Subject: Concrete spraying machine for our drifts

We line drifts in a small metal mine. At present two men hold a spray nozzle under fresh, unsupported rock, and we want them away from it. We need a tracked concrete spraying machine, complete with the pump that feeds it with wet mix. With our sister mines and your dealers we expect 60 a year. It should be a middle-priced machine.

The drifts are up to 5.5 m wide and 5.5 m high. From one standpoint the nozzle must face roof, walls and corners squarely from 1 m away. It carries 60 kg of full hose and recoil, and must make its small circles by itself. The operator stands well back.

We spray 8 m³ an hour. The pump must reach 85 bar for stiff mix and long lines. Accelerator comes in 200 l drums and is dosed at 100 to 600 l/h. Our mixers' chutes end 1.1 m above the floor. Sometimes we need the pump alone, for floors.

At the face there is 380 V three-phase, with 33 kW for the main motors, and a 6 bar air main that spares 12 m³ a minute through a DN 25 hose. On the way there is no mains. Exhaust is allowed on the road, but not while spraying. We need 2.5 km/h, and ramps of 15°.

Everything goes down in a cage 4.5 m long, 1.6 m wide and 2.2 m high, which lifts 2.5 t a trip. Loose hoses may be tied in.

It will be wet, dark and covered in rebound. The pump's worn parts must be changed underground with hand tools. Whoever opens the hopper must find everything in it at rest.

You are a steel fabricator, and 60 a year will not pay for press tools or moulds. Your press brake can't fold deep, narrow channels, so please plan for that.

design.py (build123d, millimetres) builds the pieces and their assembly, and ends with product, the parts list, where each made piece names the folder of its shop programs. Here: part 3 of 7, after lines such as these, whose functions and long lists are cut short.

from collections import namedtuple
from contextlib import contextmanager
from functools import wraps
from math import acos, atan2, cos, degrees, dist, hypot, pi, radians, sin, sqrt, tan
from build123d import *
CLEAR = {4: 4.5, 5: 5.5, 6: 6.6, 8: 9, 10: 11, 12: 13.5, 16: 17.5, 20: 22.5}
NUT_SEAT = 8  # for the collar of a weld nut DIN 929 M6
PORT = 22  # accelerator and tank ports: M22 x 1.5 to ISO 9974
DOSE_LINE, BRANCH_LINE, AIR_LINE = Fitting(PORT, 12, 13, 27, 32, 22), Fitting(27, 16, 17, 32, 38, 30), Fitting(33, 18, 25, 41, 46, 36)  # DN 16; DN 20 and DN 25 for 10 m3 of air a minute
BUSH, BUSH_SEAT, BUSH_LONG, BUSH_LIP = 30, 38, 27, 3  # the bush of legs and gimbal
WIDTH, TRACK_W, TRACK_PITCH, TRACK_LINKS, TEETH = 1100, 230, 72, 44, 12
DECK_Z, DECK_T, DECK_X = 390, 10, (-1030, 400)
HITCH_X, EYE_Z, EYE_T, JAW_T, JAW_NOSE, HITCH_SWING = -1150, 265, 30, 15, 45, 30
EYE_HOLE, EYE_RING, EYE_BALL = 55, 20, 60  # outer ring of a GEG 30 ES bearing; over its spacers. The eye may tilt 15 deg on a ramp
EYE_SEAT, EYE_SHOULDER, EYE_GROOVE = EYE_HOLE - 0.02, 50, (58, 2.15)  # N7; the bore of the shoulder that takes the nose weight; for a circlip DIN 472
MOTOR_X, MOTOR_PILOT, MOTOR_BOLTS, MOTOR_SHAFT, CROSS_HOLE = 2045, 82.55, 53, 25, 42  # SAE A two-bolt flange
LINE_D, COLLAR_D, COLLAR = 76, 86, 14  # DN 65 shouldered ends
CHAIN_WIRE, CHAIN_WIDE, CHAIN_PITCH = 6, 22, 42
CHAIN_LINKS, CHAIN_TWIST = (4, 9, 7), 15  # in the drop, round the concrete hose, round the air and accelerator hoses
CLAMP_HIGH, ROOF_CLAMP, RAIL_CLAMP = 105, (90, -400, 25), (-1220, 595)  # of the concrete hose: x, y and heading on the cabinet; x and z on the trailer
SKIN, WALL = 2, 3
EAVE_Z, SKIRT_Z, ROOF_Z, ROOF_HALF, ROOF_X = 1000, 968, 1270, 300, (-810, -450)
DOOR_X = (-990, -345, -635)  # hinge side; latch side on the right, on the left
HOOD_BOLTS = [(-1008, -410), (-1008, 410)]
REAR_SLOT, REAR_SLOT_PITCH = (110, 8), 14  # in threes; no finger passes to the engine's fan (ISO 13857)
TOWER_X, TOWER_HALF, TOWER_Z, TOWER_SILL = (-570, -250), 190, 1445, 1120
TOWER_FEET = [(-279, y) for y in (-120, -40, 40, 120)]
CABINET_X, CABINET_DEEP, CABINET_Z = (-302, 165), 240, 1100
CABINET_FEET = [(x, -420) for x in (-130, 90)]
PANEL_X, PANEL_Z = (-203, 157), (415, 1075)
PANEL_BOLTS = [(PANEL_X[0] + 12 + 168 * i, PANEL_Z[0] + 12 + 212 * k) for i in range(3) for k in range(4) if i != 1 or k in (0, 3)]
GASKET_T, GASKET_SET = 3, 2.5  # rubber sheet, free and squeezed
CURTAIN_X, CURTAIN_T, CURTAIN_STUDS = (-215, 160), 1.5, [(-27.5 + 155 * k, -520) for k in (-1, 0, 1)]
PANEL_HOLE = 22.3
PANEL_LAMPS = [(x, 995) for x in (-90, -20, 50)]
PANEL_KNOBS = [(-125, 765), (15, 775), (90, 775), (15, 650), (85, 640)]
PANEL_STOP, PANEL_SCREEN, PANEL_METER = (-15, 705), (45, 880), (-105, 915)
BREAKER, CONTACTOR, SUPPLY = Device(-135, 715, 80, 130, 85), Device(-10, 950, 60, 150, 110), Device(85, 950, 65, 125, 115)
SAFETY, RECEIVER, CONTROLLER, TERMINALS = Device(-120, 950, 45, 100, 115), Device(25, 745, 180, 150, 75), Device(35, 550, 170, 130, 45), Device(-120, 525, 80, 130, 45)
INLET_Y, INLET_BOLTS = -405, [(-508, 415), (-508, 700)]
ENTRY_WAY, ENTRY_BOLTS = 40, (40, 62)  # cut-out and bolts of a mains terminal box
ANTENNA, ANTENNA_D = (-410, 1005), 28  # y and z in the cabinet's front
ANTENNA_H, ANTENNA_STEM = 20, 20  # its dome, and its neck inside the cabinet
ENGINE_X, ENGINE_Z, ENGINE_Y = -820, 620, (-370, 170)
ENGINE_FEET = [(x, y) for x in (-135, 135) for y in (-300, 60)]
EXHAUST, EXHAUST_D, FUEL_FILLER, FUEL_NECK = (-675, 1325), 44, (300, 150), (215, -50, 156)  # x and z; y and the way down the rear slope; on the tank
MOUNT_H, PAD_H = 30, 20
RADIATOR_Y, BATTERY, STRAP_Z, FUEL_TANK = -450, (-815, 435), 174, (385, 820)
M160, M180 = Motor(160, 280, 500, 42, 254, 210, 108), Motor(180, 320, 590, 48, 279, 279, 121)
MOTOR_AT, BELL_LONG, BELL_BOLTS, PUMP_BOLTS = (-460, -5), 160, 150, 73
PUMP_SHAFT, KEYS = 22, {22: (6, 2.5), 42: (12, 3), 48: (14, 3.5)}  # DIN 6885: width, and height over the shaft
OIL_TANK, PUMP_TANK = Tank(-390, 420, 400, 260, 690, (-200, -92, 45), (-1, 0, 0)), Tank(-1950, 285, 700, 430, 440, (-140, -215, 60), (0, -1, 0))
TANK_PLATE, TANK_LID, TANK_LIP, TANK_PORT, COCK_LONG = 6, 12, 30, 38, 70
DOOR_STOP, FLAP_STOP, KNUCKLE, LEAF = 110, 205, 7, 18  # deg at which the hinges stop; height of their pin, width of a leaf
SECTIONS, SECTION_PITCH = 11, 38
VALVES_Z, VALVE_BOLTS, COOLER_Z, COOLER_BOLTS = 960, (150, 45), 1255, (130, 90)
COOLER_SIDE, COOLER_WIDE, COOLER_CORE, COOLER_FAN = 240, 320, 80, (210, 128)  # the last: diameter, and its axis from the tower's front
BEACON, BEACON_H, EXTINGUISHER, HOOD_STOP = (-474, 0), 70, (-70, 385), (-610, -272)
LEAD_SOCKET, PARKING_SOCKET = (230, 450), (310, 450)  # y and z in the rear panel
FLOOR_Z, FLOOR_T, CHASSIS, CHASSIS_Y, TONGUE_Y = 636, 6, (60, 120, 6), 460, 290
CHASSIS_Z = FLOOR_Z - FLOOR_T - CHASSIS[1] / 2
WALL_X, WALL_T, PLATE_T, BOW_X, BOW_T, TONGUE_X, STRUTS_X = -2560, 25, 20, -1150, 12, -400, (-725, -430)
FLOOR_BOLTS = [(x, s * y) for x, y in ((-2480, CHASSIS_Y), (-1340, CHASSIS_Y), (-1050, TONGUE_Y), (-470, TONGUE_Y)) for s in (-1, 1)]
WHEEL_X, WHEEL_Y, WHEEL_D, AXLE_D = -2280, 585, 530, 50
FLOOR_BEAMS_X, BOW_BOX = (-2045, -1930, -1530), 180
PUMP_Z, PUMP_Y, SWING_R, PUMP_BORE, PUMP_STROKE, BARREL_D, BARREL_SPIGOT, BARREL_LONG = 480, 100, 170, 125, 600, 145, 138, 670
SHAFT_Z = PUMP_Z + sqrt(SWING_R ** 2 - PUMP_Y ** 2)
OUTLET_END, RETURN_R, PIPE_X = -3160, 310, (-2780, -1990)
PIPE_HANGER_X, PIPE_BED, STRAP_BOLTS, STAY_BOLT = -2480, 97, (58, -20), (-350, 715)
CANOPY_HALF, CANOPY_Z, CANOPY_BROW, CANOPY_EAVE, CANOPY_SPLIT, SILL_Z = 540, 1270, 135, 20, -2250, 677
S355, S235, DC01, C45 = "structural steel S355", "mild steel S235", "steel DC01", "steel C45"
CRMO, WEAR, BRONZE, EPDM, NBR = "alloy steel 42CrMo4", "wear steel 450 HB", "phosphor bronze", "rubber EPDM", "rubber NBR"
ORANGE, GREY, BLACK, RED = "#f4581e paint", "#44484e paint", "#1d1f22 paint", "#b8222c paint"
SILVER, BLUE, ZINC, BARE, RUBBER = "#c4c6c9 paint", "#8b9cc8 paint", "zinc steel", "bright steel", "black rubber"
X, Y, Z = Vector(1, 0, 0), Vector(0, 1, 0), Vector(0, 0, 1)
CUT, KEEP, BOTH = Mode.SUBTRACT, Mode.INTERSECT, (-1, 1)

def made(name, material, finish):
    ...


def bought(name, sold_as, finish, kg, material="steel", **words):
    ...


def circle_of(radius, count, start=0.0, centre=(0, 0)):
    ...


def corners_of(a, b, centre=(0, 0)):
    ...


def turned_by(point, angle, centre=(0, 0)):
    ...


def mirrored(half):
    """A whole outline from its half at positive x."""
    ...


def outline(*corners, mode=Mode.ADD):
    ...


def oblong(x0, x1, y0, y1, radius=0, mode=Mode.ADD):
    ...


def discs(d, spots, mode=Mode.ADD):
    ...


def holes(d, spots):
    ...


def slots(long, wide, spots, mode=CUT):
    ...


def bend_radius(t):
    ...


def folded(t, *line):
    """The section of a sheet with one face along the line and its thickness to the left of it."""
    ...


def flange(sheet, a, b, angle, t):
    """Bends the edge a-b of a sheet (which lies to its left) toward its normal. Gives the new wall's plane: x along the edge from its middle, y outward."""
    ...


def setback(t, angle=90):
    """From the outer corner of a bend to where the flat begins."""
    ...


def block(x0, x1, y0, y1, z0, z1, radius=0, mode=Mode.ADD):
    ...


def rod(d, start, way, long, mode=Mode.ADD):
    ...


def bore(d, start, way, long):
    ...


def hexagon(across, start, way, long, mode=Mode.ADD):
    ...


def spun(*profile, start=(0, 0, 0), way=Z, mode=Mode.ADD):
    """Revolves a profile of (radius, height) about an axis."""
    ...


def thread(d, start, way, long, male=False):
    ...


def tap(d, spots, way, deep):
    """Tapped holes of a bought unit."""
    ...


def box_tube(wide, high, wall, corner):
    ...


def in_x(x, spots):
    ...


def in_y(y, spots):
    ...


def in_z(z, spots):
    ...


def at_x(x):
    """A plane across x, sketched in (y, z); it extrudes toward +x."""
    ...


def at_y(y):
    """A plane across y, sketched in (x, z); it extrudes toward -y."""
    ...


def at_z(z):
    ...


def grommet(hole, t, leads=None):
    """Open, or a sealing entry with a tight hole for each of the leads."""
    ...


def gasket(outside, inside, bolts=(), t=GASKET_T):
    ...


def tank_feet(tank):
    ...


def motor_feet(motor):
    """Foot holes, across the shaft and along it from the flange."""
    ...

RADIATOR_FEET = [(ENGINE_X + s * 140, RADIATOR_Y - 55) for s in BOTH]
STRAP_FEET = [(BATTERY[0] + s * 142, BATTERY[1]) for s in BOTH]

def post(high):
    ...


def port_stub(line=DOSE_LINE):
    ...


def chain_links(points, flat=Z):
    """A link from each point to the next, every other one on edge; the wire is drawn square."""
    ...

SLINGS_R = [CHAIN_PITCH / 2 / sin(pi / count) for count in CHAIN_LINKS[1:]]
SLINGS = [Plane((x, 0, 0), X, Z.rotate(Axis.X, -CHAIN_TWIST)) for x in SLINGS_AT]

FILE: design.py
@bought("Hose chain", "long-link chain 6 x 42, twenty links, closed into two slings by quick links", ZINC, 0.6)
def make_hose_chain():
    with BuildPart() as p:
        chain_links([(CHAIN_PITCH * k, 0, 0) for k in range(CHAIN_LINKS[0] + 1)])
        for sling, radius, count in zip(SLINGS, SLINGS_R, CHAIN_LINKS[1:]):
            ring = [sling.from_local_coords(spot) for spot in circle_of(radius, count, 180)]
            chain_links([*ring, ring[0]], sling.z_dir)
    return p.part


@bought("Line clamp", "hinged pipe clamp 76 on a weld-on foot", BLACK, 0.8)
def make_line_clamp():
    with BuildPart() as p:  # its halves and their bolt are drawn as one
        block(-25, 25, -30, 30, 0, 5, 4)
        block(-15, 15, -8, 8, 5, CLAMP_HIGH)
        rod(LINE_D + 14, (-15, 0, CLAMP_HIGH), X, 30)
        block(-15, 15, -8, 8, CLAMP_HIGH, CLAMP_HIGH + LINE_D / 2 + 30)
        hexagon(16, (0, -15, CLAMP_HIGH + LINE_D / 2 + 18), Y, 30)
        bore(LINE_D + 1, (-15, 0, CLAMP_HIGH), X, 30)
    return p.part


def line_nipple(line):
    a, b = line.bore / 2, line.thread / 2
    with BuildPart() as p:
        spun((a, -100), (b, -100), (b, 100), (a, 100))
        for s in BOTH:
            thread(line.thread, (0, 0, s * 100), Z * -s, 16, male=True)
    return p.part


@bought("Line nipple", "steel barrel nipple M22 x 1.5, 200 long", ZINC, 0.3)
def make_line_nipple():
    return line_nipple(DOSE_LINE)


@bought("Air nipple", "steel barrel nipple M33 x 2, 200 long", ZINC, 0.55)
def make_air_nipple():
    return line_nipple(AIR_LINE)


def hand_valve(line):
    body = line.thread + 20
    with BuildPart() as p:  # drawn open, ball and lever as one with the body
        hexagon(body - 10, (0, 0, 0), Z, 76)
        rod(body, (0, 0, 20), Z, 36)
        rod(12, (0, 0, 38), X, body)
        block(body - 2, body + 1, -9, 9, 28, 140)
        bore(line.bore, (0, 0, 0), Z, 76)
        for z, way in ((0, Z), (76, -Z)):
            tap(line.thread, [(0, 0, z)], way, max(16, line.stub + 1))
    return p.part


@bought("Hand valve", "ball valve DN 15, M22 x 1.5 female, with lever, 30 bar", "nickel", 0.4, "brass")
def make_hand_valve():
    return hand_valve(DOSE_LINE)


@bought("Air valve", "full-bore ball valve DN 25, M33 x 2 female, with lever, 30 bar", "nickel", 0.7, "brass")
def make_air_valve():
    return hand_valve(AIR_LINE)


# ======== Hood, tower and cabinet
SIDE_SLOPE, REAR_SLOPE = (degrees(atan2(ROOF_Z - EAVE_Z, run)) for run in (WIDTH / 2 - ROOF_HALF, ROOF_X[0] - DECK_X[0]))
ROOF_HATCH, HATCH_SIZE = (-685, 150), (280, 160)  # x and the way down the right slope
FUEL_BOLTS = corners_of(90, 85, FUEL_TANK)
BAND_Z, BAND_DEEP, HANDLE, HANDLE_R = (595, 770), 12, (120, 50), 22


def sloped_wall(top, a, b, angle, spread_a, spread_b):
    """A slope of the roof with its skirt; at the eave it is longer by the spreads."""
    long = (ROOF_Z - EAVE_Z) / sin(radians(angle)) - setback(SKIN, angle) - setback(SKIN, 90 - angle)
    wall, half = flange(top, a, b, angle, SKIN), dist(a, b) / 2
    with BuildSketch(wall) as s:
        outline((-half, 0), (half, 0), (half + spread_a, long), (-half - spread_b, long))
    extrude(s.sketch, SKIN)
    skirt = flange(wall, (half + spread_a, long), (-half - spread_b, long), 90 - angle, SKIN)
    with BuildSketch(skirt) as s:
        half += (spread_a + spread_b) / 2
        oblong(-half, half, 0, EAVE_Z - SKIRT_Z - setback(SKIN, 90 - angle))
    extrude(s.sketch, SKIN)


def on_slope(x, down):
    return Plane((x, -ROOF_HALF - down * cos(radians(SIDE_SLOPE)), ROOF_Z - down * sin(radians(SIDE_SLOPE))), X, Z.rotate(Axis.X, SIDE_SLOPE))


def on_rear_slope(y, down):
    return Plane((ROOF_X[0] - down * cos(radians(REAR_SLOPE)), y, ROOF_Z - down * sin(radians(REAR_SLOPE))), Y, Z.rotate(Axis.Y, -REAR_SLOPE))

@made("Hood roof", DC01, ORANGE)
def make_hood_roof():
    top = Plane((0, 0, ROOF_Z), X, -Z)
    rear, side, gap = ROOF_X[0] + setback(SKIN, REAR_SLOPE), ROOF_HALF - setback(SKIN, SIDE_SLOPE), 2
    run = ROOF_X[0] - DECK_X[0] - 1
    with BuildPart() as p:
        with BuildSketch(top):
            oblong(rear, ROOF_X[1], -side, side)
            oblong(TOWER_X[0] - 1, 0, -TOWER_HALF - 1, TOWER_HALF + 1, 3, CUT)
            oblong(-770, -610, -210, 210, 25, CUT)  # hot air leaves under the cowl
            holes(PANEL_HOLE, [(HOOD_STOP[0], -HOOD_STOP[1])])
        extrude(amount=SKIN)
        sloped_wall(top, (ROOF_X[1], side), (rear + gap, side), SIDE_SLOPE, DOOR_X[1] + 40 - ROOF_X[1], run)
        sloped_wall(top, (rear + gap, -side), (DOOR_X[2] + 40, -side), SIDE_SLOPE, run, 0)
        sloped_wall(top, (rear, side - gap), (rear, gap - side), REAR_SLOPE, WIDTH / 2 - ROOF_HALF - 1, WIDTH / 2 - ROOF_HALF - 1)
        with BuildSketch(on_slope(*ROOF_HATCH)):
            RectangleRounded(HATCH_SIZE[0] + 4, HATCH_SIZE[1] + 4, 12)
        extrude(amount=-SKIN, mode=CUT)
        with BuildSketch(on_rear_slope(*FUEL_FILLER)):
            Circle(25.2)
        extrude(amount=-SKIN, mode=CUT)
    return p.part


@bought("Fuel filler", "weld-on filler neck 50 with vented bayonet cap and hose stem", ZINC, 0.35)
def make_fuel_filler():
    with BuildPart() as p:
        spun((22, -50), (25, -50), (25, 0), (34, 0), (34, 3), (28, 3), (28, 22), (38, 22), (38, 40, 6), (0, 40), (0, 30), (22, 30))
    return p.part


@made("Roof hatch", DC01, ORANGE)
def make_roof_hatch():
    with BuildPart() as p:
        with BuildSketch():
            RectangleRounded(*HATCH_SIZE, 10)
        extrude(amount=SKIN)
    return p.part


@made("Hood cowl", DC01, ORANGE)
def make_hood_cowl():
    high, run, brow, nose = 113, 90, -715, TOWER_X[0] - 2
    angle, side, wall = degrees(atan2(high, run)), 248 - setback(SKIN), high - setback(SKIN)
    top, rear = Plane((0, 0, ROOF_Z + high), X, -Z), brow + setback(SKIN, angle)
    with BuildPart() as p:
        with BuildSketch(top):
            oblong(rear, nose, -side, side)
        extrude(amount=SKIN)
        for s, a, b in ((1, (nose, side), (rear + 4, side)), (-1, (rear + 4, -side), (nose, -side))):
            half = dist(a, b) / 2
            with BuildSketch(flange(top, a, b, 90, SKIN)):
                outline((s * half, 0), (s * half, wall), (-s * (half + run), wall), (-s * half, 0))
            extrude(amount=SKIN)
        with BuildSketch(flange(top, (rear, side - 1), (rear, 1 - side), angle, SKIN)):
            oblong(1 - side, side - 1, 0, hypot(high, run) - 5)
            slots(90, 18, [(110 * k, y) for k in (-1.5, -0.5, 0.5, 1.5) for y in (35, 70, 105)])
        extrude(amount=SKIN)
        bore(76, (EXHAUST[0], 0, EXHAUST[1]), Y, ROOF_HALF)  # 10 clear all round the tail pipe
    return p.part


@made("Rear panel", S235, ORANGE)
def make_rear_panel():
    back, side, low, wall = Plane((DECK_X[0], 0, 0), Y, X), WIDTH / 2 - setback(WALL), DECK_Z + setback(WALL), DOOR_X[0] - DECK_X[0] - setback(WALL)
    with BuildPart() as p:
        with BuildSketch(back):
            oblong(-side, side, low, SKIRT_Z)
            slots(*REAR_SLOT, [(140 * k - 380, z + REAR_SLOT_PITCH * j) for k in range(5) for z in (520, 570, 620, 780, 830, 880) for j in (-1, 0, 1)])
            holes(CLEAR[8], FUEL_BOLTS)
            holes(PANEL_HOLE, [LEAD_SOCKET, PARKING_SOCKET])
        extrude(amount=WALL)
        for a, b in (((side, low + 3), (side, SKIRT_Z)), ((-side, SKIRT_Z), (-side, low + 3))):
            with BuildSketch(flange(back, a, b, 90, WALL)):
                oblong(-dist(a, b) / 2, dist(a, b) / 2, 0, wall)
            extrude(amount=WALL)
        with BuildSketch(flange(back, (3 - side, low), (side - 3, low), 90, WALL)):
            oblong(3 - side, side - 3, 0, wall)
            holes(NUT_SEAT, [(y, x - DECK_X[0] - setback(WALL)) for x, y in HOOD_BOLTS])
        extrude(amount=WALL)
    return p.part


@made("Door post", S235, ORANGE)
def make_door_post():
    with BuildPart() as p:
        with BuildSketch(at_x(-20)):
            folded(6, (SKIN - 22, SKIRT_Z + 22), (SKIN - 22, DECK_Z), (18, DECK_Z))  # laps behind the roof's skirt
        extrude(amount=40)
        bore(6, (0, 0, DECK_Z), Z, 6)
    return p.part


def hood_door(side, nose, columns):
    y, low, high = WIDTH / 2, DECK_Z + 6, SKIRT_Z - 2
    line = [(y - 18, low), (y, low), (y, BAND_Z[0]), (y - BAND_DEEP, BAND_Z[0] + BAND_DEEP), (y - BAND_DEEP, BAND_Z[1] - BAND_DEEP), (y, BAND_Z[1]), (y, high), (y - 18, high)]
    with BuildPart() as p:
        with BuildSketch(at_x(DOOR_X[0] + 2)):
            folded(SKIN, *[(side * a, b) for a, b in line][::side])
        extrude(amount=nose - DOOR_X[0] - 4)
        with BuildSketch(Plane.XZ):
            rows = [(z + 46 * k, k % 2) for z in (449, 825) for k in range(3)]
            slots(80, 20, [(-905 + 105 * (k + odd / 2), z) for z, odd in rows for k in range(columns - odd)], Mode.ADD)
        extrude(amount=WIDTH, both=True, mode=CUT)
    return p.part


@made("Right door", DC01, ORANGE)
def make_right_door():
    return hood_door(-1, DOOR_X[1], 4)


@made("Left door", DC01, ORANGE)
def make_left_door():
    return hood_door(1, DOOR_X[2], 3)


def hinge_leaf(stop=None):
    """The fixed half of a hinge, toward -x; its pin lies along y. Without a stop lug the leaves meet at FLAP_STOP."""
    with BuildPart() as p:
        block(-LEAF, -KNUCKLE, -40, 40, 0, 3)
        rod(6, (0, -40, KNUCKLE), Y, 80)
        for y in (-40, 14.2):
            rod(13, (0, y, KNUCKLE), Y, 25.8)
            block(-KNUCKLE, -2, y, y + 25.8, 0, 5)
            if stop:
                with BuildSketch(at_y(y + 25.8)):
                    outline((-LEAF, 3), (-3, 3), *(turned_by((out, 3 - KNUCKLE), stop, (0, KNUCKLE)) for out in (4, LEAF - 2)))
                extrude(amount=25.8)
    return p.part


def hinge_wing():
    with BuildPart() as p:
        block(KNUCKLE + 1, LEAF, -40, 40, 0, 3)
        block(2, KNUCKLE + 1, -14, 14, 0, 3)
        rod(13, (0, -14, KNUCKLE), Y, 28)
        bore(6.1, (0, -14, KNUCKLE), Y, 28)
    return p.part


DOOR_HINGE, FLAP_HINGE = f"weld-on butt hinge 80 x 36 with a stop at {DOOR_STOP} deg", "weld-on butt hinge 80 x 36"


@bought("Door leaf", DOOR_HINGE, ORANGE, 0.12)
def make_door_leaf():
    return hinge_leaf(DOOR_STOP)


@bought("Door wing", DOOR_HINGE, ORANGE, 0.05)
def make_door_wing():
    return hinge_wing()


@bought("Flap leaf", FLAP_HINGE, ORANGE, 0.08)
def make_flap_leaf():
    return hinge_leaf()


@bought("Flap wing", FLAP_HINGE, ORANGE, 0.05)
def make_flap_wing():
    return hinge_wing()


def latch(rise, lever):
    """Its loop reaches along x over a catch that stands higher by the rise. Lever and loop are drawn as one with the base."""
    with BuildPart() as p:
        block(-45, 15, -20, 20, 0, 3, 4)
        block(-40, 10, -13, 13, 3, rise + 14)
        block(-lever, -20, -9, 9, rise + 10, rise + 18, 4)
        with BuildSketch(at_z(rise + 5)):
            oblong(-35, 70, -19, 19, 5)
            oblong(-29, 64, -13, 13, mode=CUT)
        extrude(amount=6)
    return p.part


def catch(rise, sunk=0):
    with BuildPart() as p:
        block(52, 70, -20, 20, rise - sunk, rise + 5, 3)
        block(58, 63.7, -10, 10, rise + 5, rise + 13)
    return p.part


DOOR_LATCH, LID_LATCH = "weld-on over-centre latch 200 long with its catch, adjustable, 3 kN", "weld-on over-centre latch 120 long with its catch, adjustable, 1.5 kN"


@bought("Door latch", DOOR_LATCH, ZINC, 0.3)
def make_door_latch():
    return latch(BAND_DEEP, 130)


@bought("Door catch", DOOR_LATCH, ZINC, 0.03)
def make_door_catch():
    return catch(BAND_DEEP, SKIN)


@bought("Lid latch", LID_LATCH, ZINC, 0.15)
def make_lid_latch():
    return latch(0, 50)


@bought("Lid catch", LID_LATCH, ZINC, 0.03)
def make_lid_catch():
    return catch(0)


@made("Grab handle", S235, ZINC)
def make_grab_handle():
    with BuildPart() as p:
        with BuildLine(Plane.XZ):
            FilletPolyline(*mirrored([(-HANDLE[0] / 2, 0), (-HANDLE[0] / 2, HANDLE[1])]), radius=HANDLE_R)
        with BuildSketch():
            discs(12, [(-HANDLE[0] / 2, 0)])
        sweep()
    return p.part


TOWER_T, TOWER_BROWS = 4, (45, 60)  # rear and front; the boom's tail swings past the front one
TOWER_LINE = [(TOWER_X[1], TOWER_Z - TOWER_BROWS[1]), (TOWER_X[1] - TOWER_BROWS[1], TOWER_Z), (TOWER_X[0] + TOWER_BROWS[0], TOWER_Z), (TOWER_X[0], TOWER_Z - TOWER_BROWS[0])]
BEACON_BOLTS = [(BEACON[0], BEACON[1] + s * 62) for s in BOTH]
TOWER_WAYS, TOWER_WAY, TOWER_FOOT = [(s * 110, 790) for s in BOTH], 118, (45, 12)


@made("Tower", S235, ORANGE)
def make_tower():
    with BuildPart() as p:
        with BuildSketch(Plane.XZ):
            folded(TOWER_T, (TOWER_X[1], DECK_Z), *TOWER_LINE, (TOWER_X[0], ROOF_Z - 20))
        extrude(amount=TOWER_HALF - WALL, both=True)
        with BuildSketch(at_x(TOWER_X[1])):
            discs(CLEAR[8], corners_of(*VALVE_BOLTS, (0, VALVES_Z)) + corners_of(*COOLER_BOLTS, (0, COOLER_Z)))
            discs(TOWER_WAY, TOWER_WAYS)
        extrude(amount=-TOWER_T, mode=CUT)
        for x, y in BEACON_BOLTS:
            bore(NUT_SEAT, (x, y, TOWER_Z), -Z, TOWER_T)
        bore(20, (*BEACON, TOWER_Z), -Z, TOWER_T)
    return p.part


@made("Tower foot", S355, ORANGE)
def make_tower_foot():
    wall = TOWER_X[1] - TOWER_T
    with BuildPart() as p:
        with BuildSketch(at_z(DECK_Z)):
            oblong(wall - TOWER_FOOT[0], wall, WALL - TOWER_HALF, TOWER_HALF - WALL)
            holes(10, TOWER_FEET)
        extrude(amount=TOWER_FOOT[1])
    return p.part


@made("Tower rib", S355, ORANGE)
def make_tower_rib():
    wall, foot, top = TOWER_X[1] - TOWER_T, DECK_Z + TOWER_FOOT[1], VALVES_Z - 75
    with BuildPart() as p:
        with BuildSketch(Plane.XZ):
            outline((wall, foot), (wall, top), (wall - 25, top, 10), (wall - TOWER_FOOT[0], foot))
        extrude(amount=3, both=True)
    return p.part


@bought("Hose grommet", f"edge grommet for a {TOWER_WAY} hole in {TOWER_T} mm sheet", RUBBER, 0.015, "rubber EPDM")
def make_hose_grommet():
    return grommet(TOWER_WAY, TOWER_T)


@made("Tower side", S235, ORANGE)
def make_tower_side():
    x0, x1, z0, z1 = TOWER_X[0] + 25, TOWER_X[1] - 30, TOWER_SILL + 25, TOWER_Z - 48
    with BuildPart() as p:
        with BuildSketch(Plane.XZ):
            outline((TOWER_X[1], TOWER_SILL, 5), *((x, z, 8) for x, z in TOWER_LINE), (TOWER_X[0], TOWER_SILL, 5))
            outline((x0, z0, 10), (x1, z0, 10), (x1, z1 - 25, 10), (x1 - 25, z1, 10), (x0 + 25, z1, 10), (x0, z1 - 25, 10), mode=CUT)
        extrude(amount=WALL / 2, both=True)
    return p.part


CABINET_BACK = CABINET_DEEP - WIDTH / 2
DEVICES = (BREAKER, CONTACTOR, SUPPLY, SAFETY, RECEIVER, CONTROLLER, TERMINALS)
CABINET_WAYS, CABINET_WAY = [(-245, 860), (-245, 960)], 72
INLET_Z = 620
CABINET_LEADS = ({4: 18, 0: 8, 1: 5, 2: 5, 6: 10, 7: 8, 8: 10}, {4: 12, 3: 5, 5: 5, 6: 8, 7: 5})  # in each way: place and diameter
PANEL_Y = -WIDTH / 2 - GASKET_SET
PANEL_MID = (sum(PANEL_X) / 2, sum(PANEL_Z) / 2)
EARTH_STUDS = {"cabinet": Vector(140, CABINET_BACK - WALL, 720), "panel": Vector(-120, PANEL_Y, 465), "deck": Vector(-230, -275, DECK_Z),
               "floor": Vector(-1560, 30, FLOOR_Z), "canopy": Vector(-1620, 30, CANOPY_Z - SKIN), "hopper": Vector(WALL_X, 260, 833)}


@bought("Lead grommet", f"membrane cable entry IP66 for a {CABINET_WAY} hole in {WALL} mm sheet, pierced for 7 leads", RUBBER, 0.03, EPDM)
def make_lead_grommet():
    return grommet(CABINET_WAY, WALL, CABINET_LEADS[0])


@bought("Signal grommet", f"membrane cable entry IP66 for a {CABINET_WAY} hole in {WALL} mm sheet, pierced for 5 leads", RUBBER, 0.03, EPDM)
def make_signal_grommet():
    return grommet(CABINET_WAY, WALL, CABINET_LEADS[1])


def device_bolts(device):
    return [(device.x, device.z + s * (device.high / 2 + 10)) for s in BOTH]


@made("Cabinet shell", S235, ORANGE)
def make_cabinet_shell():
    with BuildPart() as p:
        with BuildSketch(at_z(DECK_Z)):
            folded(WALL, (CABINET_X[0], CABINET_BACK), (CABINET_X[0], -WIDTH / 2), (CABINET_X[1], -WIDTH / 2), (CABINET_X[1], CABINET_BACK))
        extrude(amount=CABINET_Z - DECK_Z)
        with BuildSketch(at_y(WALL - WIDTH / 2)):
            oblong(PANEL_X[0] + 24, PANEL_X[1] - 24, PANEL_Z[0] + 24, PANEL_Z[1] - 24, 10)
            discs(NUT_SEAT, PANEL_BOLTS)
        extrude(amount=WALL, mode=CUT)
        with BuildSketch(at_x(CABINET_X[1])):
            discs(NUT_SEAT, INLET_BOLTS + corners_of(*ENTRY_BOLTS, (INLET_Y, INLET_Z)))
            discs(ENTRY_WAY, [(INLET_Y, INLET_Z)])
            discs(PANEL_HOLE, [ANTENNA])
        extrude(amount=-WALL, mode=CUT)
    return p.part


@made("Cabinet back", S235, ORANGE)
def make_cabinet_back():
    lip = setback(WALL) - WIDTH / 2
    with BuildPart() as p:
        with BuildSketch(at_x(CABINET_X[0] + WALL)):
            folded(WALL, (lip, DECK_Z), (CABINET_BACK, DECK_Z), (CABINET_BACK, CABINET_Z), (lip, CABINET_Z))
        extrude(amount=CABINET_X[1] - CABINET_X[0] - 2 * WALL)
        for z in (DECK_Z, CABINET_Z - WALL):  # floor and roof reach into the shell's corners, and are welded all round
            block(CABINET_X[0] + WALL, CABINET_X[1] - WALL, WALL - WIDTH / 2, lip + 20, z, z + WALL, bend_radius(WALL))
        with BuildSketch(at_y(CABINET_BACK)):
            discs(NUT_SEAT, [spot for device in DEVICES for spot in device_bolts(device)])
            discs(CABINET_WAY, CABINET_WAYS)
        extrude(amount=WALL, mode=CUT)
        for x, y in CABINET_FEET:
            bore(CLEAR[8], (x, y, DECK_Z), Z, WALL)
    return p.part


@made("Control panel", S235, BLUE)
def make_control_panel():
    with BuildPart() as p:
        with BuildSketch(at_y(PANEL_Y)):
            oblong(*PANEL_X, *PANEL_Z, 6)
            holes(CLEAR[6], PANEL_BOLTS)
            holes(PANEL_HOLE, [*PANEL_LAMPS, *PANEL_KNOBS, PANEL_STOP, PANEL_SCREEN, PANEL_METER, BREAKER[:2]])
        extrude(amount=WALL)
    return p.part


@made("Panel gasket", EPDM, RUBBER)
def make_panel_gasket():
    wide, high = PANEL_X[1] - PANEL_X[0], PANEL_Z[1] - PANEL_Z[0]
    return gasket((wide, high), (wide - 48, high - 48), [(x - PANEL_MID[0], z - PANEL_MID[1]) for x, z in PANEL_BOLTS])


@bought("Panel curtain", "clear curtain of soft PVC, 1.5 mm, off the roll", "clear", 0.55, "PVC", flexible=True)
def make_panel_curtain():
    top = CABINET_Z + CURTAIN_T
    with BuildPart() as p:  # keeps the spray off the panel; the buttons are pressed through it
        with BuildSketch(at_x(CURTAIN_X[0])):
            folded(CURTAIN_T, (-505, top), (-563, top), (-586, 960), (-602, PANEL_STOP[1]), (-580, 345))
        extrude(amount=CURTAIN_X[1] - CURTAIN_X[0])
        for spot in in_z(CABINET_Z, CURTAIN_STUDS):
            bore(CLEAR[6], spot, Z, CURTAIN_T)
    return p.part


@made("Curtain strip", S235, ORANGE)
def make_curtain_strip():
    y = CURTAIN_STUDS[0][1]
    with BuildPart() as p:
        with BuildSketch(at_z(CABINET_Z + CURTAIN_T)):
            oblong(*CURTAIN_X, y - 15, y + 15, 3)
            holes(CLEAR[6], CURTAIN_STUDS)
        extrude(amount=WALL)
    return p.part


INLET_BOX = (CABINET_X[1] + 112, (-487, -323), 724)


@made("Inlet cover", S235, ORANGE)
def make_inlet_cover():
    x, (right, left), top = INLET_BOX
    with BuildPart() as p:
        with BuildSketch(at_z(DECK_Z + 2)):
            folded(WALL, (CABINET_X[1], left), (x, left), (x, right), (CABINET_X[1], right), (CABINET_X[1], right - 35))
        extrude(amount=top - DECK_Z - 2)
        for y, z in INLET_BOLTS:
            bore(CLEAR[6], (CABINET_X[1], y, z), X, WALL)
        with BuildSketch(at_y(left + WALL)):
            oblong(x - 85, x - 35, 0, DECK_Z + 75, 20)  # the mains lead leaves here
        extrude(amount=WALL, mode=CUT)
    return p.part


@made("Inlet cover top", S235, ORANGE)
def make_inlet_cover_top():
    x, (right, left), top = INLET_BOX
    with BuildPart() as p:
        with BuildSketch(at_z(top)):
            oblong(CABINET_X[1], x + WALL, right - WALL, left + WALL, 5)
        extrude(amount=WALL)
    return p.part


def panel_stem(deep):
    """The threaded neck of a device for a 22 mm panel hole, with its terminals behind."""
    rod(PORT, (0, 0, 0), -Z, 16)
    block(-7, 7, -7, 7, -deep, -16)
    thread(PORT, (0, 0, 0), -Z, 16, male=True)


@bought("Panel nut", "fixing ring M22 x 1.5", "grey plastic", 0.004, "PA6")
def make_panel_nut():
    with BuildPart() as p:
        hexagon(28, (0, 0, 0), Z, 6)
        tap(PORT, [(0, 0, 0)], Z, 6)
    return p.part


@bought("Stop button", "emergency stop button 22 mm, 40 mm head, twist release, 2 NC", "red plastic", 0.06, "PA6")
def make_stop_button():
    with BuildPart() as p:
        spun((0, 0), (15, 0), (15, 11), (10, 11), (10, 20), (20, 20), (20, 39, 12), (0, 39))
        panel_stem(47)
    return p.part


@bought("Selector switch", "selector switch 22 mm, 24 V 3 A", "black plastic", 0.04, "PA6")
def make_selector_switch():
    with BuildPart() as p:
        rod(30, (0, 0, 0), Z, 12)
        block(-4, 4, -15, 15, 12, 28, 3)
        panel_stem(45)
    return p.part


@bought("Setting knob", "potentiometer 22 mm, 10 kohm, IP66", "black plastic", 0.04, "PA6")
def make_setting_knob():
    with BuildPart() as p:
        spun((0, 0), (15, 0), (15, 10), (11, 10), (10, 26, 2), (0, 26))
        panel_stem(45)
    return p.part


@bought("Breaker handle", "door-coupled rotary handle for a 22 mm hole, lockable, IP66", "#303236 plastic", 0.12, "PA6")
def make_breaker_handle():
    with BuildPart() as p:
        block(-24, 24, -24, 24, 0, 10, 4)
        rod(36, (0, 0, 10), Z, 8)
        block(-5, 5, -22, 22, 18, 30, 4)
        panel_stem(30)
        block(-3.2, 3.2, -3.2, 3.2, -30, -5, mode=CUT)
    return p.part


@bought("Lead gland", "cable gland M22 x 1.5 for leads of 5 to 12, IP68", "black plastic", 0.02, "PA6")
def make_lead_gland():
    with BuildPart() as p:
        hexagon(27, (0, 0, 0), Z, 22)
        rod(PORT, (0, 0, 0), -Z, 12)
        bore(12, (0, 0, -12), Z, 34)
        thread(PORT, (0, 0, 0), -Z, 12, male=True)
    return p.part


SOCKET_NECK, PLUG_LONG = (6, 18), 75  # from the panel: both ends of a socket's thread; the end of its plug


def panel_socket(terminals):
    with BuildPart() as p:  # its contacts and key are not drawn
        hexagon(30, (0, 0, 0), Z, SOCKET_NECK[0])
        rod(27, (0, 0, 0), Z, SOCKET_NECK[1])
        tap(PORT, [(0, 0, SOCKET_NECK[1])], -Z, SOCKET_NECK[1] - SOCKET_NECK[0])
        panel_stem(terminals)
    return p.part


@bought("Lead socket", "keyed 12-pole panel socket M22, 24 V 5 A, IP67", "nickel", 0.06, "brass")
def make_lead_socket():
    return panel_socket(34)


@bought("Parking socket", "keyed 12-pole parking socket M22 with its stop contacts bridged, IP67", "nickel", 0.05, "brass")
def make_parking_socket():
    return panel_socket(20)


def plug_screw():
    long = SOCKET_NECK[1] - SOCKET_NECK[0] - 2
    rod(30, (0, 0, SOCKET_NECK[1]), Z, 8)
    rod(PORT, (0, 0, SOCKET_NECK[1]), -Z, long)
    thread(PORT, (0, 0, SOCKET_NECK[1]), -Z, long, male=True)


@bought("Lead plug", "keyed 12-pole cable plug with coupling screw M22 and gland, 24 V 5 A, IP67", "nickel", 0.12, "brass")
def make_lead_plug():
    with BuildPart() as p:
        plug_screw()
        spun((0, 24), (13, 24), (13, 58), (10, 62), (10, PLUG_LONG), (0, PLUG_LONG))
    return p.part


@bought("Bridging plug", "keyed 12-pole bridging plug with coupling screw M22: closes the stop loop and ends the CAN bus, IP67", "nickel", 0.08, "brass")
def make_bridging_plug():
    with BuildPart() as p:
        plug_screw()
        spun((0, 24), (13, 24), (13, 44, 5), (0, 44))
    return p.part


@bought("Signal lamp", "signal lamp 22 mm, LED, 24 V", "#d8505a plastic", 0.02, "PC")
def make_signal_lamp():
    with BuildPart() as p:
        spun((0, 0), (14, 0), (14, 13, 6), (0, 13))
        panel_stem(40)
    return p.part


def screen(wide, high):
    with BuildPart() as p:
        block(-wide / 2, wide / 2, -high / 2, high / 2, 0, 22, 6)
        block(12 - wide / 2, wide / 2 - 12, 14 - high / 2, high / 2 - 14, 20, 22, 2, CUT)
        panel_stem(30)
    return p.part


@bought("Display", "CAN display 5 inch for a 22 mm hole, 24 V 6 W", "#55585c plastic", 0.6, "PC")
def make_display():
    return screen(170, 140)


@bought("Voltmeter", "panel voltmeter and hour meter for a 22 mm hole, 500 V", "#d9dcd6 plastic", 0.1, "PC")
def make_voltmeter():
    return screen(66, 66)


ENTRY_FOOT, ENTRY_DEEP, ENTRY_TERMINALS = 6, 88, 40


def mains_box():
    """A terminal box on a sealed flange, open to the back, with the gland of the trailing cable below."""
    block(-55, 55, -72, 72, 0, ENTRY_FOOT, 8)
    block(-55, 55, -52, 52, 0, ENTRY_DEEP, 8)
    hexagon(50, (0, -52, 48), -Y, 16)
    rod(46, (0, -68, 48), -Y, 45)
    block(-50, 50, -47, 47, ENTRY_FOOT, ENTRY_DEEP - 5, 4, CUT)
    block(-36, 36, -16, 22, ENTRY_TERMINALS, ENTRY_DEEP - 5)  # terminals
    bore(ENTRY_WAY, (0, 0, 0), Z, ENTRY_FOOT)
    bore(28, (0, -47, 48), -Y, 66)
    for spot in in_z(0, corners_of(*ENTRY_BOLTS)):
        bore(CLEAR[6], spot, Z, ENTRY_FOOT)


@bought("Mains inlet", "terminal box IP66 for a trailing cable, 380 V 63 A, 3P + E, with M40 gland, cord grip and flange seal", "aluminium", 0.9, "aluminium")
def make_mains_inlet():
    with BuildPart() as p:
        mains_box()
    return p.part


@bought("Trailer isolator", "enclosed isolator IP66, 380 V 63 A, 3P + E, lockable, with M40 gland, cord grip and flange seal", "yellow paint", 1.3, "aluminium")
def make_trailer_isolator():
    with BuildPart() as p:
        mains_box()
        rod(60, (0, 0, ENTRY_DEEP), Z, 10)
        block(-7, 7, -34, 34, ENTRY_DEEP + 10, ENTRY_DEEP + 30, 6)
    return p.part


def wall_device(device):
    """Switchgear on a foot with two holes, with a row of terminals above and below."""
    w, h = device.wide / 2, device.high / 2
    with BuildPart() as p:
        block(-12, 12, -h - 18, h + 18, 0, 4, 3)
        block(-w, w, -h, h, 0, device.deep * 0.65, 3)
        block(-w, w, 22 - h, h - 22, 0, device.deep, 3)
        for s in BOTH:
            bore(CLEAR[6], (0, s * (h + 10), 0), Z, 4)
            for k in range(count := min(int(device.wide // 18), 6)):
                bore(8, (18 * (k - (count - 1) / 2), s * (h - 11), device.deep * 0.65), -Z, 8)
    return p.part


@bought("Main breaker", "isolating circuit breaker with earth leakage trip, 3 poles, 380 V 32 A, with rotary drive and shaft", "grey plastic", 1, "PA6")
def make_main_breaker():
    with BuildPart() as p:
        add(wall_device(BREAKER))
        block(-3, 3, -3, 3, BREAKER.deep, CABINET_BACK - WALL - PANEL_Y - 6)
    return p.part


@bought("Contactor", "contactor 32 A, coil 24 V, with overload and phase relay", "#303236 plastic", 0.8, "PA6")
def make_contactor():
    return wall_device(CONTACTOR)


@bought("Power supply", "power supply 380 V to 24 V 20 A, with battery charger", SILVER, 1.4, "aluminium")
def make_power_supply():
    return wall_device(SUPPLY)


@bought("Safety relay", "two-channel safety relay 24 V, 3 NO", "yellow plastic", 0.3, "PA6")
def make_safety_relay():
    return wall_device(SAFETY)


@bought("Radio receiver", "radio receiver 433 MHz with CAN, stop relays and a TNC antenna socket, 24 V 5 W", "grey plastic", 1.2, "PC")
def make_radio_receiver():
    return wall_device(RECEIVER)


@bought("Antenna", "outside dome antenna 433 MHz, M22 panel mount with seal, IP67, with 0.5 m coaxial lead and TNC plug", "black plastic", 0.05, "ASA")
def make_antenna():
    with BuildPart() as p:  # the cabinet's wall is its ground plane
        spun((0, 0), (ANTENNA_D / 2, 0), (ANTENNA_D / 2, 3), (10, 3), (9, ANTENNA_H, 6), (0, ANTENNA_H))
        panel_stem(ANTENNA_STEM)
    return p.part


@bought("Controller", "mobile controller with 24 PWM valve drivers of 2 A, CAN, 24 V", "#303236 paint", 1.1, "aluminium")
def make_controller():
    return wall_device(CONTROLLER)


@bought("Fuse block", "fused terminal block, 8 ways, 24 V", "green plastic", 0.3, "PA6")
def make_fuse_block():
    return wall_device(TERMINALS)


@bought("Beacon", "flashing beacon 24 V 10 W, amber", "#ffa01e plastic", 0.4, "PC")
def make_beacon():
    with BuildPart() as p:
        block(-14, 14, -72, 72, 0, 4, 10)
        spun((0, 0), (50, 0), (50, 24), (44, 26), (43, BEACON_H, 10), (0, BEACON_H))
        for z in (33, 43, 53):  # ribs of the lens
            spun((40, z - 4), (46, z - 1), (46, z + 1), (40, z + 4))
        for s in BOTH:
            bore(CLEAR[6], (0, s * 62, 0), Z, 4)
    return p.part


@bought("Fire extinguisher", "powder extinguisher 4 kg in its floor bracket", RED, 7)
def make_fire_extinguisher():
    with BuildPart() as p:
        block(-30, 30, -100, 100, 0, 4, 10)
        spun((0, 0), (68, 0), (68, 430, 55), (13, 430), (13, 480), (0, 480))
        block(-15, 85, -9, 9, 470, 492, 4)
        for s in BOTH:
            bore(CLEAR[8], (0, s * 85, 0), Z, 4)
    return p.part


# ======== Power pack
CRANK_Z = ENGINE_Z - DECK_Z - MOUNT_H


@bought("Engine mount", "rubber mount 50 x 30, M10 stud and M10 nut", RUBBER, 0.15)
def make_engine_mount():
    with BuildPart() as p:
        rod(50, (0, 0, 0), Z, MOUNT_H)
        rod(10, (0, 0, 0), -Z, 12)
        thread(10, (0, 0, 0), -Z, 12, male=True)
        tap(10, [(0, 0, MOUNT_H)], -Z, 15)
    return p.part


@bought("Diesel engine", "three-cylinder diesel engine 20.4 kW at 2600 rpm, with 24 V starter, alternator, air filter, silencer and lagged riser", "#3a4654 paint", 125, "cast iron")
def make_diesel_engine():
    outlet = EXHAUST[1] - DECK_Z - MOUNT_H
    with BuildPart() as p:
        block(-90, 90, -270, 40, -10, 90, 20)  # sump
        block(-105, 105, -330, 110, 90, 380, 12)
        block(-90, 90, -310, 70, 380, 470, 10)  # head
        block(-62, 62, -295, 55, 470, 520, 25)
        rod(320, (0, 110, CRANK_Z), Y, ENGINE_Y[1] - 110)  # flywheel housing
        rod(130, (0, -330, CRANK_Z), -Y, 25)
        rod(40, (0, -330, 330), -Y, 60)
        rod(300, (0, ENGINE_Y[0], 330), -Y, 30)  # fan
        rod(110, (-108, -270, 330), Y, 140)  # alternator
        rod(90, (-118, -130, 170), Y, 160)  # starter
        rod(120, (103, -260, 450), Y, 280)  # silencer
        rod(EXHAUST_D, (EXHAUST[0] - ENGINE_X, -10, 450), Z, outlet + EXHAUST_D / 2 + 2 - 450)  # riser, and the stub for the tail pipe
        rod(EXHAUST_D - 2, (EXHAUST[0] - ENGINE_X, -10, outlet), Y, 90)
        rod(150, (-35, -260, 592), Y, 290)  # air filter
        for x, y in ENGINE_FEET:
            block(*sorted((x * 0.6, x * 1.2)), y - 28, y + 28, 0, 8, 4)
            block(*sorted((x * 0.6, x * 0.76)), y - 28, y + 28, 0, 100)
            bore(CLEAR[10], (x, y, 0), Z, 8)
        bore(MOTOR_PILOT, (0, ENGINE_Y[1], CRANK_Z), -Y, 35)
        tap(10, [(s * MOTOR_BOLTS, ENGINE_Y[1], CRANK_Z) for s in BOTH], -Y, 22)
    return p.part


@bought("Tail pipe", "lagged tail pipe 42 with band clamp and spark arrester", "stainless steel", 1.6, "stainless steel 304")
def make_tail_pipe():
    r = EXHAUST_D / 2 - 1
    with BuildPart() as p:  # leads the exhaust out through the left side of the cowl
        spun((r, 0), (r + 4, 0), (r + 4, 35), (28, 40), (28, 250), (40, 262), (40, 350), (r + 2, 362), (r + 2, 385), (r, 385))
        block(-8, 8, r + 3, r + 15, 6, 28)
    return p.part


def journal(d, out, start=(0, 0, 0), way=Z, play=0, mode=Mode.ADD):
    r, collar = d / 2 + play / 4, d / 2 + 8 + play
    spun((0, out), (r, out), (r, play - 50), (collar, play - 50), (collar, -80 - play), (0, -80 - play), start=start, way=way, mode=mode)


def keyed_shaft(d, out, key_long):
    with BuildPart() as p:
        journal(d, out)
        block(-KEYS[d][0] / 2, KEYS[d][0] / 2, 0, d / 2 + KEYS[d][1], out - key_long - 4, out - 4)
    return p.part


REGULATOR = 30


def oil_pump(pilot, bolts, d, body, long, shaft=0):
    with BuildPart() as p:
        with BuildSketch():
            SlotOverall(2 * bolts + 28, pilot + 12)
            holes(CLEAR[d], [(s * bolts, 0) for s in BOTH])
        extrude(amount=14)
        block(16 - bolts, bolts - 16, -body / 2, body / 2, 14, long, 14)
        rod(pilot - 0.05, (0, 0, 0), -Z, 6)
        if shaft:  # it enters the engine's own drive
            rod(PUMP_SHAFT, (0, 0, 0), -Z, shaft)
        else:
            journal(PUMP_SHAFT, 6, way=-Z, play=0.2, mode=CUT)
            block(-20, 40, -body / 2 - REGULATOR, 5 - body / 2, long - 50, long - 10, 4)  # regulator; the case drains beside it
    return p.part


@bought("Engine pump", "gear pump 25 cm3, SAE A, 210 bar", "#303236 paint", 7, "cast iron")
def make_engine_pump():
    return oil_pump(MOTOR_PILOT, MOTOR_BOLTS, 10, 100, 160, 30)


MOTOR_PUMP, TRAILER_PUMP = "load-sensing oil pump 24 cm3, SAE B, 210 bar", "axial piston pump 63 cm3 with power limiter, SAE B, 280 bar"


@bought("Motor pump", MOTOR_PUMP, "#303236 paint", 13.5, "cast iron")
def make_motor_pump():
    return oil_pump(101.6, PUMP_BOLTS, 12, 150, 125)


@bought("Motor pump shaft", MOTOR_PUMP, BARE, 0.55)
def make_motor_pump_shaft():
    return keyed_shaft(PUMP_SHAFT, 45, 28)


@bought("Trailer pump", TRAILER_PUMP, "#7a2a22 paint", 29.5, "cast iron")
def make_trailer_pump():
    return oil_pump(101.6, PUMP_BOLTS, 12, 190, 230)


@bought("Trailer pump shaft", TRAILER_PUMP, BARE, 0.55)
def make_trailer_pump_shaft():
    return keyed_shaft(PUMP_SHAFT, 45, 28)


def iec_motor(motor):
    """IEC 60072 form B35 on its feet at z = 0: the flange's face is y = 0, the shaft points to +y."""
    axis, r = Vector(0, 0, motor.height), motor.body / 2
    with BuildPart() as p:
        spun((0, 5), (125, 5), (125, 0), (175, 0), (175, -18), (115, -18), (115, -62), (r - 22, -62), (r - 22, 130 - motor.long), (r, 130 - motor.long), (r, -motor.long, 30), (0, -motor.long), start=axis, way=Y)
        with BuildSketch(Plane(axis - Y * 64, X, -Y)):  # cooling fins
            with PolarLocations(r - 13, 24):
                Rectangle(24, 5)
        extrude(amount=motor.long - 199)
        block(-75, 75, -230, -70, motor.height + r - 30, motor.height + r + 75, 12)  # terminal box
        for s in BOTH:
            tail = -motor.first_foot - motor.feet_along - 28
            block(*sorted((s * 60, s * (motor.feet_across / 2 + 22))), tail, 28 - motor.first_foot, 0, 18)
            block(*sorted((s * 60, s * 85)), tail, 28 - motor.first_foot, 0, motor.height - 50)
        for x, y in motor_feet(motor):
            bore(14.5, (x, y, 0), Z, 18)
        for spot in in_y(0, circle_of(BELL_BOLTS, 4, 45, (0, motor.height))):
            bore(18.5, spot, -Y, 18)
        journal(motor.shaft, 5, axis, Y, 0.2, CUT)
    return p.part


ELECTRIC_MOTOR, TRAILER_MOTOR = "induction motor IEC 160M B35, 11 kW, 1460 rpm, 380 V", "induction motor IEC 180L B35, 22 kW, 1470 rpm, 380 V"


@bought("Electric motor", ELECTRIC_MOTOR, "#35507a paint", 102.6, "cast iron")
def make_electric_motor():
    return iec_motor(M160)


@bought("Electric motor shaft", ELECTRIC_MOTOR, BARE, 2.4)
def make_electric_motor_shaft():
    return keyed_shaft(M160.shaft, 110, 90)


@bought("Trailer motor", TRAILER_MOTOR, "#35507a paint", 177, "cast iron")
def make_trailer_motor():
    return iec_motor(M180)


@bought("Trailer motor shaft", TRAILER_MOTOR, BARE, 3)
def make_trailer_motor_shaft():
    return keyed_shaft(M180.shaft, 110, 90)


@bought("Bell housing", "bell housing, flange 350 to SAE B", "aluminium", 5, "aluminium")
def make_bell_housing():
    with BuildPart() as p:
        spun((125.05, 0), (175, 0), (175, 18), (131, 18), (98, BELL_LONG), (50.8, BELL_LONG), (50.8, BELL_LONG - 20), (93, BELL_LONG - 20), (125.05, 10))
        for x, y in circle_of(BELL_BOLTS, 4, 45):
            bore(CLEAR[16], (x, y, 0), Z, 18)
        tap(12, [(s * PUMP_BOLTS, 0, BELL_LONG) for s in BOTH], -Z, 20)
    return p.part


def jaw_coupling(motor):
    big, small = motor.shaft / 2 - 0.01, PUMP_SHAFT / 2 - 0.01
    with BuildPart() as p:  # its two hubs and their spider are drawn as one
        spun((big, 50), (46, 50), (46, 150), (small, 150), (small, 110), (big, 110))
        for d, ends in ((motor.shaft, (50, 110)), (PUMP_SHAFT, (110, 150))):
            block(-KEYS[d][0] / 2, KEYS[d][0] / 2, 0, d / 2 + KEYS[d][1] + 0.3, *ends, mode=CUT)
    return p.part


@bought("Motor coupling", "elastic jaw coupling, bores 42 and 22, keyed", "blackened steel", 2.2)
def make_motor_coupling():
    return jaw_coupling(M160)


@bought("Trailer coupling", "elastic jaw coupling, bores 48 and 22, keyed", "blackened steel", 2.4)
def make_trailer_coupling():
    return jaw_coupling(M180)

def finned_core(x0, x1, y0, y1, z0, z1):
    block(x0, x1, y0, y1, z0, z1, 4)
    for k in range(1, int((z1 - z0) // 40)):
        block(x0 + 20, x1 - 20, y0, y0 + 6, z0 + 40 * k - 8, z0 + 40 * k + 8, mode=CUT)


@bought("Radiator", "engine radiator 20 kW with fan shroud", BLACK, 11, "aluminium")
def make_radiator():
    with BuildPart() as p:
        finned_core(-165, 165, -35, 35, 0, 570)
        block(-160, 160, -68, -30, 0, 4)
        rod(44, (0, 0, 570), Z, 30)
        for x, y in RADIATOR_FEET:
            bore(CLEAR[8], (x - ENGINE_X, y - RADIATOR_Y, 0), Z, 4)
    return p.part


@bought("Battery", "starter battery 24 V 35 Ah with isolator and 30 A terminal fuse", "black plastic", 20, "PP")
def make_battery():
    with BuildPart() as p:
        block(-120, 120, -87, 87, 0, 180, 8)
        block(-120, 120, -20.2, 20.2, STRAP_Z, 180, mode=CUT)
        for s in BOTH:
            block(*sorted((s * 112, s * 120)), -20.2, 20.2, 0, 180, mode=CUT)
        for s in BOTH:
            rod(18, (s * 90, -60, 180), Z, 18)
    return p.part


@made("Battery strap", S235, ZINC)
def make_battery_strap():
    with BuildPart() as p:
        with BuildSketch(Plane.XZ):
            folded(WALL, (-158, 0), (-115, 0), (-115, STRAP_Z), (115, STRAP_Z), (115, 0), (158, 0))
        extrude(amount=20, both=True)
        for x, _ in STRAP_FEET:
            bore(CLEAR[8], (x - BATTERY[0], 0, 0), Z, WALL)
    return p.part


@bought("Fuel tank", "diesel tank 20 l with M8 inserts", "black plastic", 3.5, "HDPE")
def make_fuel_tank():
    with BuildPart() as p:
        block(0, 340, -120, 120, -120, 120, 20)
        block(5, 335, -115, 115, -115, 115, 15, CUT)
        block(0, 20, -100, 100, -100, 100)
        rod(50, (*FUEL_NECK[:2], 116), Z, FUEL_NECK[2] - 116)
        bore(42, FUEL_NECK, -Z, 45)
        tap(8, in_x(0, [(y - FUEL_TANK[0], z - FUEL_TANK[1]) for y, z in FUEL_BOLTS]), X, 16)
    return p.part


def valve_sections(count, pitch):
    """A bank along y on the plane z = 0, each section with its solenoid and two ports."""
    for k in range(count):
        y = pitch * (k - (count - 1) / 2)
        block(-68, 68, y - pitch / 2 + 1, y + pitch / 2 - 1, 0, 95, 4)
        rod(34, (68, y, 50), X, 55)
        for x in (-25, 25):
            hexagon(22, (x, y, 95), Z, 22)
    block(-65, 65, -pitch * count / 2 - 30, pitch * count / 2 + 30, 0, 88, 4)


@bought("Valve bank", "load-sensing proportional valve bank, 11 sections, 60 l/min, check valves for two pumps, LS port and an inlet compensator for the gear pump, 24 V 1.2 A coils, relief at 180 bar", "#303236 paint", 36, "cast iron")
def make_valve_bank():
    with BuildPart() as p:
        valve_sections(SECTIONS, SECTION_PITCH)
        tap(8, in_z(0, corners_of(*reversed(VALVE_BOLTS))), Z, 16)
    return p.part


@bought("Oil cooler", "air-blast oil cooler 4 kW on a side foot, with 24 V 90 W fan and thermometer", BLACK, 9, "aluminium")
def make_oil_cooler():
    half, end, (fan, axis) = COOLER_SIDE / 2, COOLER_WIDE / 2, COOLER_FAN
    with BuildPart() as p:  # its fan draws air in at the tower's left window and blows it through the core and out at the right one; the blades are not drawn
        block(-half, half, -end, end, 0, 16, 8)
        block(-half, half, -end, 70, 0, COOLER_SIDE, 8)
        with BuildSketch(Plane((0, -end, axis), X, Y)), GridLocations(20, 0, 10, 1):
            Rectangle(13, fan - 14)
        extrude(amount=COOLER_CORE, mode=CUT)
        bore(fan, (0, COOLER_CORE - end, axis), Y, COOLER_WIDE)
        with BuildSketch(Plane((0, 70, axis), X, Y)), PolarLocations(0, 3, 0, 180):  # guard
            Rectangle(fan + 6, 6)
        extrude(amount=-6)
        rod(80, (0, 10, axis), Y, 100)
        rod(56, (62, -end, COOLER_SIDE + 24), Y, 40)
        tap(8, in_z(0, corners_of(*reversed(COOLER_BOLTS))), Z, 16)
    return p.part


def tank_wall(tank):
    with BuildPart() as p:
        with BuildSketch(at_z(TANK_PLATE)):
            folded(WALL, (WALL - tank.long / 2, -tank.wide / 2), (tank.long / 2, -tank.wide / 2), (tank.long / 2, tank.wide / 2))
        extrude(amount=tank.high - TANK_PLATE - TANK_LID)
        for turn in (0, 180):
            bore(TANK_PORT, Vector(tank.port).rotate(Axis.Z, turn), Vector(tank.way).rotate(Axis.Z, turn + 180), WALL)
    return p.part


def tank_floor(tank):
    with BuildPart() as p:
        with BuildSketch():
            RectangleRounded(tank.long, tank.wide, 2)
            RectangleRounded(tank.long + 2 * TANK_LIP, tank.wide - 90, 8)
            holes(CLEAR[10], [(x - tank.x, y - tank.y) for x, y in tank_feet(tank)])
        extrude(amount=TANK_PLATE)
    return p.part


FILLER, FILTER, FILTER_BOLTS, LEAK_PORT, DROP_PIPE = (150, 60), (50, -50), 55, (-110, -50), 280


def tank_lid(tank):
    with BuildPart() as p:
        with BuildSketch(at_z(tank.high - TANK_LID)):
            RectangleRounded(tank.long, tank.wide, 2)
            holes(PORT, [FILLER, LEAK_PORT])
            holes(72, [FILTER])
            holes(8, [(FILTER[0] + s * FILTER_BOLTS, FILTER[1]) for s in BOTH])
        extrude(amount=TANK_LID)
    return p.part


@made("Oil tank wall", S235, ORANGE)
def make_oil_tank_wall():
    return tank_wall(OIL_TANK)


@made("Oil tank floor", S235, ORANGE)
def make_oil_tank_floor():
    return tank_floor(OIL_TANK)


@made("Oil tank lid", S235, ORANGE)
def make_oil_tank_lid():
    return tank_lid(OIL_TANK)


@bought("Suction cock", "weld-on suction cock DN 38 with strainer and hose stem", ZINC, 0.7)
def make_suction_cock():
    with BuildPart() as p:
        spun((TANK_PORT / 2, 0), (28, 0), (28, 40), (22, 40), (22, COCK_LONG), (TANK_PORT / 2, COCK_LONG))
    return p.part


@bought("Drain plug", "weld-on boss G 1 with sealed drain plug", ZINC, 0.25)
def make_drain_plug():
    with BuildPart() as p:
        rod(56, (0, 0, 0), Z, 14)
        hexagon(17, (0, 0, 14), -Z, 8, CUT)
    return p.part


@bought("Tank filler", "filler and breather cap M22 x 1.5", "#5a8fd8 plastic", 0.1, "PA6")
def make_tank_filler():
    with BuildPart() as p:
        spun((0, -12), (PORT / 2, -12), (PORT / 2, 0), (20, 0), (20, 12), (36, 12), (36, 42, 8), (0, 42))
        thread(PORT, (0, 0, 0), -Z, 12, male=True)
    return p.part


@bought("Leak-oil union", f"straight union M22 x 1.5 with crimped hose end and a drop pipe of {DROP_PIPE}", ZINC, 0.35)
def make_leak_oil_union():
    with BuildPart() as p:  # a pump's case drains under the oil, past cooler and filter
        port_stub()
        hexagon(27, (0, 0, 0), Z, 16)
        spun((6, -DROP_PIPE), (7.5, -DROP_PIPE), (7.5, 0), (12, 0), (12, 40), (6, 40))
        bore(12, (0, 0, -DROP_PIPE), Z, DROP_PIPE + 40)
    return p.part


@bought("Return filter", "tank-top return filter 10 micron, 100 l/min, with flange seal", "aluminium", 1.2, "aluminium")
def make_return_filter():
    with BuildPart() as p:
        with BuildSketch():
            SlotOverall(2 * FILTER_BOLTS + 22, 88)
            holes(CLEAR[8], [(s * FILTER_BOLTS, 0) for s in BOTH])
        extrude(amount=10)
        spun((0, -220), (35, -220), (35, 0), (42, 0), (42, 60, 8), (0, 60))
    return p.part


# ======== Trailer
def chassis_tube(long, taps=()):
    with BuildPart() as p:
        with BuildSketch(at_x(0)):
            box_tube(*CHASSIS, 12)
        extrude(amount=long)
        for spot, way in taps:
            bore(6, spot, way, CHASSIS[2])
    return p.part


@made("Trailer rail", S355, GREY)
def make_trailer_rail():
    tube = chassis_tube(BOW_X - BOW_T - WALL_X, [((x - WALL_X, 0, CHASSIS[1] / 2), -Z) for x, y in FLOOR_BOLTS if y == CHASSIS_Y])
    x, y = BOX_FEET["Starter box"][1]
    with BuildPart() as p:
        add(tube)
        bore(CLEAR[8], (x - WALL_X, y - CHASSIS_Y, CHASSIS[1] / 2), -Z, CHASSIS[2])  # room for the tip of a bolt
    return p.part


@made("Tongue rail", S355, GREY)
def make_tongue_rail():
    return chassis_tube(TONGUE_X - BOW_X, [((x - BOW_X, 0, CHASSIS[1] / 2), -Z) for x, y in FLOOR_BOLTS if y == TONGUE_Y])


@made("Tongue strut", S355, GREY)
def make_tongue_strut():
    return chassis_tube(2 * TONGUE_Y - CHASSIS[0])


@made("Bow box", S355, GREY)
def make_bow_box():
    return chassis_tube(BOW_BOX)  # behind the bow plate, it takes the drawbar's moment from the tongue to the rail


@made("Bow cap", S355, GREY)
def make_bow_cap():
    with BuildPart() as p:
        with BuildSketch(at_x(0)):
            RectangleRounded(*CHASSIS[:2], 12)
        extrude(amount=-CHASSIS[2])
    return p.part


@made("Floor beam", S235, GREY)
def make_floor_beam():
    with BuildPart() as p:
        post(2 * CHASSIS_Y - CHASSIS[0] - 4)
    return p.part


CHASSIS_LOW, CHASSIS_TOP = CHASSIS_Z - CHASSIS[1] / 2, CHASSIS_Z + CHASSIS[1] / 2


@made("Bow plate", S355, GREY)
def make_bow_plate():
    edge = CHASSIS_Y + CHASSIS[0] / 2 + 8
    with BuildPart() as p:
        with BuildSketch(at_x(BOW_X - BOW_T)):
            outline(*mirrored([(190, 385, 30), (320, CHASSIS_LOW - 8, 30), (edge, CHASSIS_LOW - 8, 6), (edge, CHASSIS_TOP), (160, CHASSIS_TOP), (160, PUMP_Z - 52, 30)]))
        extrude(amount=BOW_T)
    return p.part


@made("Drawbar cheek", S355, GREY)
def make_drawbar_cheek():
    nose = -(JAW_NOSE + (30 + BOW_T) * sin(radians(HITCH_SWING))) / cos(radians(HITCH_SWING))  # meets the jaws at full lock
    with BuildPart() as p:
        with BuildSketch(Plane.XZ):
            outline((STRUTS_X[0] - 55, CHASSIS_LOW), (-640, 195, 50), (nose, 235, 10), (nose, 305, 10), (-520, 305, 50), (-600, 460, 25), (TONGUE_X, 480, 8), (TONGUE_X, CHASSIS_LOW))
        extrude(amount=BOW_T / 2, both=True)
    return p.part


CIRCLIP_Z = EYE_Z + (EYE_T - EYE_RING) / 2


@made("Tow eye", S355, GREY)
def make_tow_eye():
    with BuildPart() as p:
        with BuildSketch(at_z(EYE_Z)):
            Circle(48)
            oblong(-300, 0, -30, 30)
            holes(EYE_SHOULDER, [(0, 0)])
        extrude(amount=EYE_T)
        bore(EYE_SEAT, (0, 0, EYE_Z), Z, (EYE_T + EYE_RING) / 2)
        bore(EYE_GROOVE[0], (0, 0, CIRCLIP_Z), -Z, EYE_GROOVE[1])
    return p.part


@bought("Eye bearing", "spherical plain bearing GEG 30 ES-2RS, 30 x 55 x 32, with two spacers", BARE, 0.35)
def make_eye_bearing():
    with BuildPart() as p:
        spun(*((r, s * h) for s in BOTH for r, h in ((BUSH / 2, EYE_BALL / 2), (18, EYE_BALL / 2), (18, 16), (21.5, EYE_RING / 2), (EYE_HOLE / 2, EYE_RING / 2))[::-s]))
    return p.part


@bought("Eye circlip", "bore circlip DIN 472 55 x 2", "blackened steel", 0.009, "spring steel", flexible=True)
def make_eye_circlip():
    r = EYE_GROOVE[0] / 2
    with BuildPart() as p:
        with BuildSketch():
            Circle(r)
            holes(2 * r - 8, [(1, 0)])
            discs(6, circle_of(r - 3.6, 1, 20) + circle_of(r - 3.6, 1, -20))
            holes(2.5, circle_of(r - 3.6, 1, 20) + circle_of(r - 3.6, 1, -20))
            oblong(0, r + 1, -6.5, 6.5, mode=CUT)
        extrude(amount=-2)
    return p.part


@made("Axle hanger", S355, GREY)
def make_axle_hanger():
    with BuildPart() as p:
        with BuildSketch(Plane.XZ):
            outline(*mirrored([(48, WHEEL_D / 2, 6), (150, CHASSIS_LOW)]))
            holes(AXLE_D + 0.1, [(0, WHEEL_D / 2)])
        extrude(amount=BOW_T / 2, both=True)
    return p.part


def strap_bolts(pipe):
    return [(pipe[0] + s * STRAP_BOLTS[0], pipe[1] + STRAP_BOLTS[1]) for s in BOTH]


@made("Pipe hanger", S355, GREY)
def make_pipe_hanger():
    root, pipe = -CHASSIS_Y - CHASSIS[0] / 2, (-2 * RETURN_R, SHAFT_Z)
    with BuildPart() as p:
        with BuildSketch(at_x(0)):
            outline((root, CHASSIS_LOW + 10), (root, SHAFT_Z), (pipe[0] - 68, SHAFT_Z, 4), (pipe[0] - 68, SHAFT_Z - 72, 40))
            holes(PIPE_BED, [pipe])
            holes(6, strap_bolts(pipe))
        extrude(amount=8)
    return p.part


@made("Pipe strap", S235, ZINC)
def make_pipe_strap():
    r, low = STRAP_BOLTS[0] + 10, STRAP_BOLTS[1] - 12
    with BuildPart() as p:
        with BuildSketch(at_x(0)):
            Circle(r)
            oblong(-r, r, -r, low, mode=CUT)
            oblong(-r, r, low, 0)
            holes(PIPE_BED, [(0, 0)])
            oblong(-PIPE_BED / 2, PIPE_BED / 2, low, 0, mode=CUT)
            holes(CLEAR[6], strap_bolts((0, 0)))
        extrude(amount=6)
    return p.part


HUB_HALF, HUB_BOSS, STUB_D, STUB_WASHER, CASTLE = 60, 72, 40, 5, (19, 27)  # the last: heights of the nut's hexagon and crown
